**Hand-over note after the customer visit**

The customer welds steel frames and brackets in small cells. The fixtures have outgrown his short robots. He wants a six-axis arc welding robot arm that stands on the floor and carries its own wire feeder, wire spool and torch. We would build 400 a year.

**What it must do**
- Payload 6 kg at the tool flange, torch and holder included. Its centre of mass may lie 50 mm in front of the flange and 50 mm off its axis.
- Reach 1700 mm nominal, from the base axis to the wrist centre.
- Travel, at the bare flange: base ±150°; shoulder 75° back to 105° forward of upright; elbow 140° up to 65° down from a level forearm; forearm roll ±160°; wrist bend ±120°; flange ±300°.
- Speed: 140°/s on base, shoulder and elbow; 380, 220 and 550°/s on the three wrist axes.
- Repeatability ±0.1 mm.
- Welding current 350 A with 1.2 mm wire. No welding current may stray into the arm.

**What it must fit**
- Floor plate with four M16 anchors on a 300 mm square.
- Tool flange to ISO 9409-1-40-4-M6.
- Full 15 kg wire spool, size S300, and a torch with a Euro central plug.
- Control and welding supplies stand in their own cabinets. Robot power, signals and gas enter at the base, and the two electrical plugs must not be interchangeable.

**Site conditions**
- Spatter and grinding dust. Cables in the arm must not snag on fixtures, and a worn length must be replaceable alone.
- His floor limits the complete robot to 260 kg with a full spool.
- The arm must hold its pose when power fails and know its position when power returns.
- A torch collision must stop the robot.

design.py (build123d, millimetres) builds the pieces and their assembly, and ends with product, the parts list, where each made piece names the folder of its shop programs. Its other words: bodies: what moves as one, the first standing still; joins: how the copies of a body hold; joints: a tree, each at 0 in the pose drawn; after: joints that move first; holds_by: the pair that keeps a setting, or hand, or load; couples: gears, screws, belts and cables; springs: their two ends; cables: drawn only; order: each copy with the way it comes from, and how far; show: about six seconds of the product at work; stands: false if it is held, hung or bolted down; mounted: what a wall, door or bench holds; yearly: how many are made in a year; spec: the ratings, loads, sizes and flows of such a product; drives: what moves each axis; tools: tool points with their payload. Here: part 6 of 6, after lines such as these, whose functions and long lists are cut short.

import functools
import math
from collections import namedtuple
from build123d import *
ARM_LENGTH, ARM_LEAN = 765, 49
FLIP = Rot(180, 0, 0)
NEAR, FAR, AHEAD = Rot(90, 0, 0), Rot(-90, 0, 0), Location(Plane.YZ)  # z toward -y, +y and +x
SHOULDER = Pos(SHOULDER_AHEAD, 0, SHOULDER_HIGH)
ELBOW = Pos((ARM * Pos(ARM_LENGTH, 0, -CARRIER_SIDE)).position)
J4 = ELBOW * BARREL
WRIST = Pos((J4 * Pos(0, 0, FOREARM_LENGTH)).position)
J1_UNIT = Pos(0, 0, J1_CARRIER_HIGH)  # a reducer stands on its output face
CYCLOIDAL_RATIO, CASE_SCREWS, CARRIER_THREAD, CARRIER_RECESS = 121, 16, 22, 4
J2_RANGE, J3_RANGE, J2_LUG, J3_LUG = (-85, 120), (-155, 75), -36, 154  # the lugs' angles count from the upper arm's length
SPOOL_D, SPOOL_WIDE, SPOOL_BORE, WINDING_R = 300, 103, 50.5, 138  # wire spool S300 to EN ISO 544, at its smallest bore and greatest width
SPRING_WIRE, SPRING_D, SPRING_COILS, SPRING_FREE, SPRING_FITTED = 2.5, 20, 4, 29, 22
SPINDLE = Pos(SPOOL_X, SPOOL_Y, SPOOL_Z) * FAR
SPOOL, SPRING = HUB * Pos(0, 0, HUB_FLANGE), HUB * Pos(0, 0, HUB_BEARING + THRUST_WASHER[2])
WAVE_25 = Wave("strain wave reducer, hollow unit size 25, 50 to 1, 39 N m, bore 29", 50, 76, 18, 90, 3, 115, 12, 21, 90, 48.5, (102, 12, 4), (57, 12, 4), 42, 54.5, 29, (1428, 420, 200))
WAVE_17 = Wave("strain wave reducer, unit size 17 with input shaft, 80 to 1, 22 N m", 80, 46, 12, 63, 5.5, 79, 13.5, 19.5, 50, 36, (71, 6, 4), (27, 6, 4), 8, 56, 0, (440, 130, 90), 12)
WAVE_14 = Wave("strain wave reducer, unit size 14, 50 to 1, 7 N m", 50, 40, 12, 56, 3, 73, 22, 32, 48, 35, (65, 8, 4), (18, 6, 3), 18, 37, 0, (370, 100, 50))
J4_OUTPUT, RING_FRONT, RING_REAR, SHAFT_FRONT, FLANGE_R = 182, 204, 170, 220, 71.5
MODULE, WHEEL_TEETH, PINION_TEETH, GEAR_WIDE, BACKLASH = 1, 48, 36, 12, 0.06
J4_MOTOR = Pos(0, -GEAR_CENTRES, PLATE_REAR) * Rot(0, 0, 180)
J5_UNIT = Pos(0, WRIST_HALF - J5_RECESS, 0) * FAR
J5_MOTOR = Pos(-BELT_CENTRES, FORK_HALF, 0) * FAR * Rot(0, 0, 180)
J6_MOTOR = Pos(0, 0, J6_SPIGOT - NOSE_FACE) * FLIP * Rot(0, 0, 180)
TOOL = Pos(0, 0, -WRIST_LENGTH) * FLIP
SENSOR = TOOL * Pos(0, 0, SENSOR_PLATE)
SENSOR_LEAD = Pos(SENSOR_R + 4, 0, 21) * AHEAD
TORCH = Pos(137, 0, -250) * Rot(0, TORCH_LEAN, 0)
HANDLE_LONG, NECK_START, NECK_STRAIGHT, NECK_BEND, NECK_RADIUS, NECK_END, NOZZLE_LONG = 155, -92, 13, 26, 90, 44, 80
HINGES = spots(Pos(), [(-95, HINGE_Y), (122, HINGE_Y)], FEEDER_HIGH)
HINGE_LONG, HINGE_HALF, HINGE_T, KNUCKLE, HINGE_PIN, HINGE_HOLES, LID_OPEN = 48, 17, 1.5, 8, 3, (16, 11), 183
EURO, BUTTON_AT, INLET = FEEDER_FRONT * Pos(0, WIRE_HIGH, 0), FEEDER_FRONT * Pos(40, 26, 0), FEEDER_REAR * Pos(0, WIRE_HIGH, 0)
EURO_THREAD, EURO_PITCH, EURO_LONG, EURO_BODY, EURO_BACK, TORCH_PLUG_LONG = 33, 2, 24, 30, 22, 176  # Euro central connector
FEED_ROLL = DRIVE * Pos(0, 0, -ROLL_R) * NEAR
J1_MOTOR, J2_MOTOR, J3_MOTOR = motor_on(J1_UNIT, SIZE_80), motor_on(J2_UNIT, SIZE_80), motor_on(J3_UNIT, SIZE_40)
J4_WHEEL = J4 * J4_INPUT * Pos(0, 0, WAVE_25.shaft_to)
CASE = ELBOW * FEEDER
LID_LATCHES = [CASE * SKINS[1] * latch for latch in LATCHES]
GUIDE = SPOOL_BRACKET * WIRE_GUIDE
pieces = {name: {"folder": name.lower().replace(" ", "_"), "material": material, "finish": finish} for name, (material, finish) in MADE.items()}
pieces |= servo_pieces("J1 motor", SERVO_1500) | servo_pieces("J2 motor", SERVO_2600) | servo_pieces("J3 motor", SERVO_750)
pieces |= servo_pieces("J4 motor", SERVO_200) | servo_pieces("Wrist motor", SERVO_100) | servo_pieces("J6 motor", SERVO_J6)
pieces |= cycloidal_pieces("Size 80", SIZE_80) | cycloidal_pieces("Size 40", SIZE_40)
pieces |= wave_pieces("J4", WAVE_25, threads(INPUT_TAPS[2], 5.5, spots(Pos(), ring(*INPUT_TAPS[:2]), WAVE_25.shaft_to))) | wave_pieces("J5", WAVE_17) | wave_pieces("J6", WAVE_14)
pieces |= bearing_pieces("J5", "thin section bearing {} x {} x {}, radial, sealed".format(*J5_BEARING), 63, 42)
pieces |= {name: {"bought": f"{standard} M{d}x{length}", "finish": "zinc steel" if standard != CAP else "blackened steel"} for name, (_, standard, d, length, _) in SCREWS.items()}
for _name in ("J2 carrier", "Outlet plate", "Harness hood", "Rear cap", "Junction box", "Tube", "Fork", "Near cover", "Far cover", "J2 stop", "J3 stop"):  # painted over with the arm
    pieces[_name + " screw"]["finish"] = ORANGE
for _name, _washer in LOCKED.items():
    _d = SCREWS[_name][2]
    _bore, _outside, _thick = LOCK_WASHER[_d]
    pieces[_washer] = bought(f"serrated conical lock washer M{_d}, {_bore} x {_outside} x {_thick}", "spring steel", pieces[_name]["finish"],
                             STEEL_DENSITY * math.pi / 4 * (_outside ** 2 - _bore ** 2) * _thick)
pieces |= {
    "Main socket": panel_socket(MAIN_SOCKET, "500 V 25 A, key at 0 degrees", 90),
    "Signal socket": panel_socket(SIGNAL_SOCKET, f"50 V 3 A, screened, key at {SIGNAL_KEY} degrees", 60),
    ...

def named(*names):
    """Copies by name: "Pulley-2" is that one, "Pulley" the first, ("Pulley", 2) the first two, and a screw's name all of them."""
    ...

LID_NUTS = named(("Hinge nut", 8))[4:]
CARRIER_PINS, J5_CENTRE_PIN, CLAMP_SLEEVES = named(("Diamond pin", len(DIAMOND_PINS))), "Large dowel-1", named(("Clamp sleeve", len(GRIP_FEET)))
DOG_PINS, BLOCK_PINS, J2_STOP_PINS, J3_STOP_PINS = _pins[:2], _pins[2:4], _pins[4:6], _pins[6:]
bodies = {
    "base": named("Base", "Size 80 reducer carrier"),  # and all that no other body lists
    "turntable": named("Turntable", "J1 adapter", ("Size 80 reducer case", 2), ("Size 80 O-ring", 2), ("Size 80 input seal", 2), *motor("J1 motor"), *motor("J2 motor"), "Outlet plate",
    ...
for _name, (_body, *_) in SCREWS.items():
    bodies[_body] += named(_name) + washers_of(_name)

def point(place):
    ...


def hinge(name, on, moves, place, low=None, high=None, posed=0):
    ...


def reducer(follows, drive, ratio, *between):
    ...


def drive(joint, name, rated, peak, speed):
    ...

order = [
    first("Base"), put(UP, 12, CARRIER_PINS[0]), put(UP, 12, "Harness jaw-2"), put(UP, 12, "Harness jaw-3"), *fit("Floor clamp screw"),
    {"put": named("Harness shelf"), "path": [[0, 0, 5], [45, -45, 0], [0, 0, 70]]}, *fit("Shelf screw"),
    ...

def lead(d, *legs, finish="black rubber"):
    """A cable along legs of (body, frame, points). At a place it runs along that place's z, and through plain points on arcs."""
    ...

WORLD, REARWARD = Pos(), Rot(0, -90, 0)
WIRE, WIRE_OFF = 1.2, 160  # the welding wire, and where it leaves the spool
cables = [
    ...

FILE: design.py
    lead(WIRE, ("turntable", WORLD, SPOOL * Rot(0, 0, WIRE_OFF) * Pos(WINDING_R + WIRE / 2, 0, SPOOL_WIDE / 2) * FAR, GUIDE * Pos(0, 0, -16), GUIDE * Pos(0, 0, 26)), finish="copper"),  # off the spool
    lead(WIRE, ("elbow", CASE, INLET * Pos(0, 0, 12) * FLIP, EURO * Pos(0, 0, EURO_LONG)), finish="copper"),  # welding wire
    lead(38, ("elbow", CASE, EURO * Pos(0, 0, EURO_LONG + TORCH_PLUG_LONG - 12) * Rot(-9, 0, 0)), ("flange", WRIST * TORCH, Pos(0, 0, HANDLE_LONG) * FLIP)),  # torch cable
    lead(6, ("flange", WRIST, SENSOR * SENSOR_LEAD, (84, 0, -153), (136, 0, -143), TORCH * Pos(-23, 0, HANDLE_LONG - 15) * Rot(0, 22, 0))),  # collision sensor
]

product = {
    "name": "Six-axis arc welding robot, 6 kg, 1700 mm",
    "yearly": 400,
    "pieces": pieces,
    "bodies": bodies,
    "joins": [[*named(a, b), how] for a, b, how in [
        ("Size 80 input seal", "J1 adapter", "press"), ("Size 80 input seal-2", "Turntable", "press"), ("Size 40 input seal", "Elbow housing", "press"),
        ("J4 seal", "J4 ring", "press"), ("J4 liner", "J4 motor plate", "glue"),
        ("Grommet", "Elbow housing", "snap"), ("J2 grommet", "Turntable", "snap"),
        *[(f"Stop pad-{k}", f"Arm stop-{k}", "glue") for k in (1, 2, 3, 4)], ("Stop pad-5", "Stop block", "glue"), ("Stop pad-6", "Stop block", "glue"),
        ("Box end", "Connector box", "weld"), ("Box end-2", "Connector box", "weld"), ("Friction washer", "Spool spindle", "glue"),
        ("Liner seal", "J4 shaft", "press"), (J5_CENTRE_PIN, "J5 reducer output", "press"), (CARRIER_PINS[0], "Base", "press"), *[(pin, "Upper arm", "press") for pin in CARRIER_PINS[1:]],
        *[(pin, "Turntable", "press") for pin in DOG_PINS + J2_STOP_PINS], *[(pin, "Elbow housing", "press") for pin in J3_STOP_PINS], *[(pin, "Base", "press") for pin in BLOCK_PINS],
        ("J5 bearing inner ring", "J5 ring", "press"), ("Dowel", "J4 shaft", "press"), ("Dowel-2", "Fork", "press"),
        ("Dowel-3", "Tool flange", "press"), ("Torch body", "Clamp cap", "clamp"),
        # The sheet flows into the clinch nuts' knurl and undercut as they are pressed home
        *[(nut, "Feeder chassis", "press") for nut in named(("Drive nut", 4), ("Hood nut", 4), ("Flange nut", 3))],
        *[(nut, "Feeder lid" if nut in LID_NUTS else "Feeder hood", "press") for nut in named(("Hinge nut", 8))]]],
    "joints": [
        hinge("J1", "base", "turntable", J1_UNIT, -170, 170),
        hinge("J2", "turntable", "upper arm", SHOULDER * FAR, *J2_RANGE, -ARM_LEAN),
        hinge("J3", "upper arm", "elbow", ELBOW * FAR, *J3_RANGE, ARM_LEAN),
        hinge("J4", "elbow", "forearm", J4 * Pos(0, 0, J4_OUTPUT), -180, 180),
        hinge("J5", "forearm", "wrist", WRIST * FAR, -135, 135, 90),
        hinge("J6", "wrist", "flange", WRIST * TOOL, -360, 360),
        hinge("J1 rotor", "turntable", "J1 rotor", J1_MOTOR * FLIP), hinge("J2 rotor", "turntable", "J2 rotor", J2_MOTOR * FLIP), hinge("J3 rotor", "elbow", "J3 rotor", J3_MOTOR * FLIP),
        hinge("J4 input", "elbow", "J4 input", J4_WHEEL * FLIP), hinge("J4 rotor", "elbow", "J4 rotor", J4 * J4_MOTOR),
        hinge("J5 input", "forearm", "J5 input", WRIST * J5_UNIT), hinge("J5 rotor", "forearm", "J5 rotor", WRIST * J5_MOTOR), hinge("J6 rotor", "wrist", "J6 rotor", WRIST * J6_MOTOR),
        hinge("wire feed", "elbow", "feed roll", CASE * FEED_ROLL * FLIP), hinge("spool", "turntable", "spool", SPINDLE) | {"holds_by": named("Friction washer", "Spool hub")},
        hinge("front latch", "lid", "front latch", LID_LATCHES[0] * FLIP, 0, 90) | {"holds_by": named("Latch core", "Latch barrel")},
        hinge("rear latch", "lid", "rear latch", LID_LATCHES[1], 0, 90) | {"holds_by": named("Latch core-2", "Latch barrel-2")},
        hinge("lid", "elbow", "lid", CASE * HINGES[0] * Pos(0, 0, KNUCKLE / 2) * AHEAD, 0, LID_OPEN)
        | {"after": {"front latch": 90, "rear latch": 90}, "holds_by": named("Latch cam", "Feeder chassis")},
    ],
    "couples": [
        reducer("J1 rotor", "J1", -CYCLOIDAL_RATIO, "Size 80 input gear", "Size 80 reducer carrier"),
        reducer("J2 rotor", "J2", CYCLOIDAL_RATIO, "Size 80 input gear-2", "Size 80 reducer carrier-2"),
        reducer("J3 rotor", "J3", -CYCLOIDAL_RATIO, "Size 40 input gear", "Size 40 reducer carrier"),
        reducer("J4 input", "J4", -WAVE_25.ratio, "J4 reducer input", "J4 reducer output"),
        {"follows": "J4 rotor", "drive": "J4 input", "ratio": -WHEEL_TEETH / PINION_TEETH, "between": named("J4 pinion", "J4 wheel")},
        reducer("J5 input", "J5", -WAVE_17.ratio, "J5 reducer input", "J5 reducer output"),
        {"follows": "J5 rotor", "drive": "J5 input", "between": named("Pulley", "Pulley-2"), "belt": "Belt-1"},
        reducer("J6 rotor", "J6", -WAVE_14.ratio, "J6 reducer input", "J6 reducer output"),
    ],
    # Motor torque x ratio x efficiency (0.8 cycloidal, 0.6 strain wave), and no more than the reducer bears.
    "drives": [
        drive("J1", "J1 motor", 570, 1700, 154), drive("J2", "J2 motor", 784, 1960, 154), drive("J3", "J3 motor", 230, 690, 154),
        drive("J4", "J4 motor", 25, 56, 420), drive("J5", "Wrist motor", 15, 29, 252), drive("J6", "J6 motor", 7, 23, 620),
        {"joint": "wire feed", "by": named("Feed motor", "Feed roll"), "rated": 3, "peak": 6, "speed": 1000},
    ],
    "springs": [{"copy": "Brake spring-1", "from": ["spool", point(SPRING)], "to": ["turntable", point(SPRING * Pos(0, 0, SPRING_FITTED))]}],
    "tools": [{"on": "Tool flange-1", "at": point(WRIST * TOOL), "payload_kg": 6}],
    "cables": cables,
    "order": order,
    "stands": False,
    "mounted": named("Base"),
    "show": [
        {"move": {"J1": -35, "J2": 62, "J3": -32, "J4": 30, "J5": -35, "J6": -60}, "seconds": 1.5},
        {"move": {"J2": 80, "J3": -34, "J5": -46}, "seconds": 0.7},
        {"move": {"J1": 30, "J4": -30, "J6": 60, "wire feed": 1440, "spool": 200}, "seconds": 2.5, "steady": True},
        {"move": {"J2": 45, "J3": -75, "J4": 0, "J5": -90, "J6": 0}, "seconds": 0.9},
        {"move": {"J1": 0, "J2": 0, "J3": 0, "J5": 0}, "seconds": 1.1},
    ],
    "spec": {"grams": 232000, "mates": [["Tool flange-1", "PCD 40"], ["Base-1", "holes 300"]]},
}
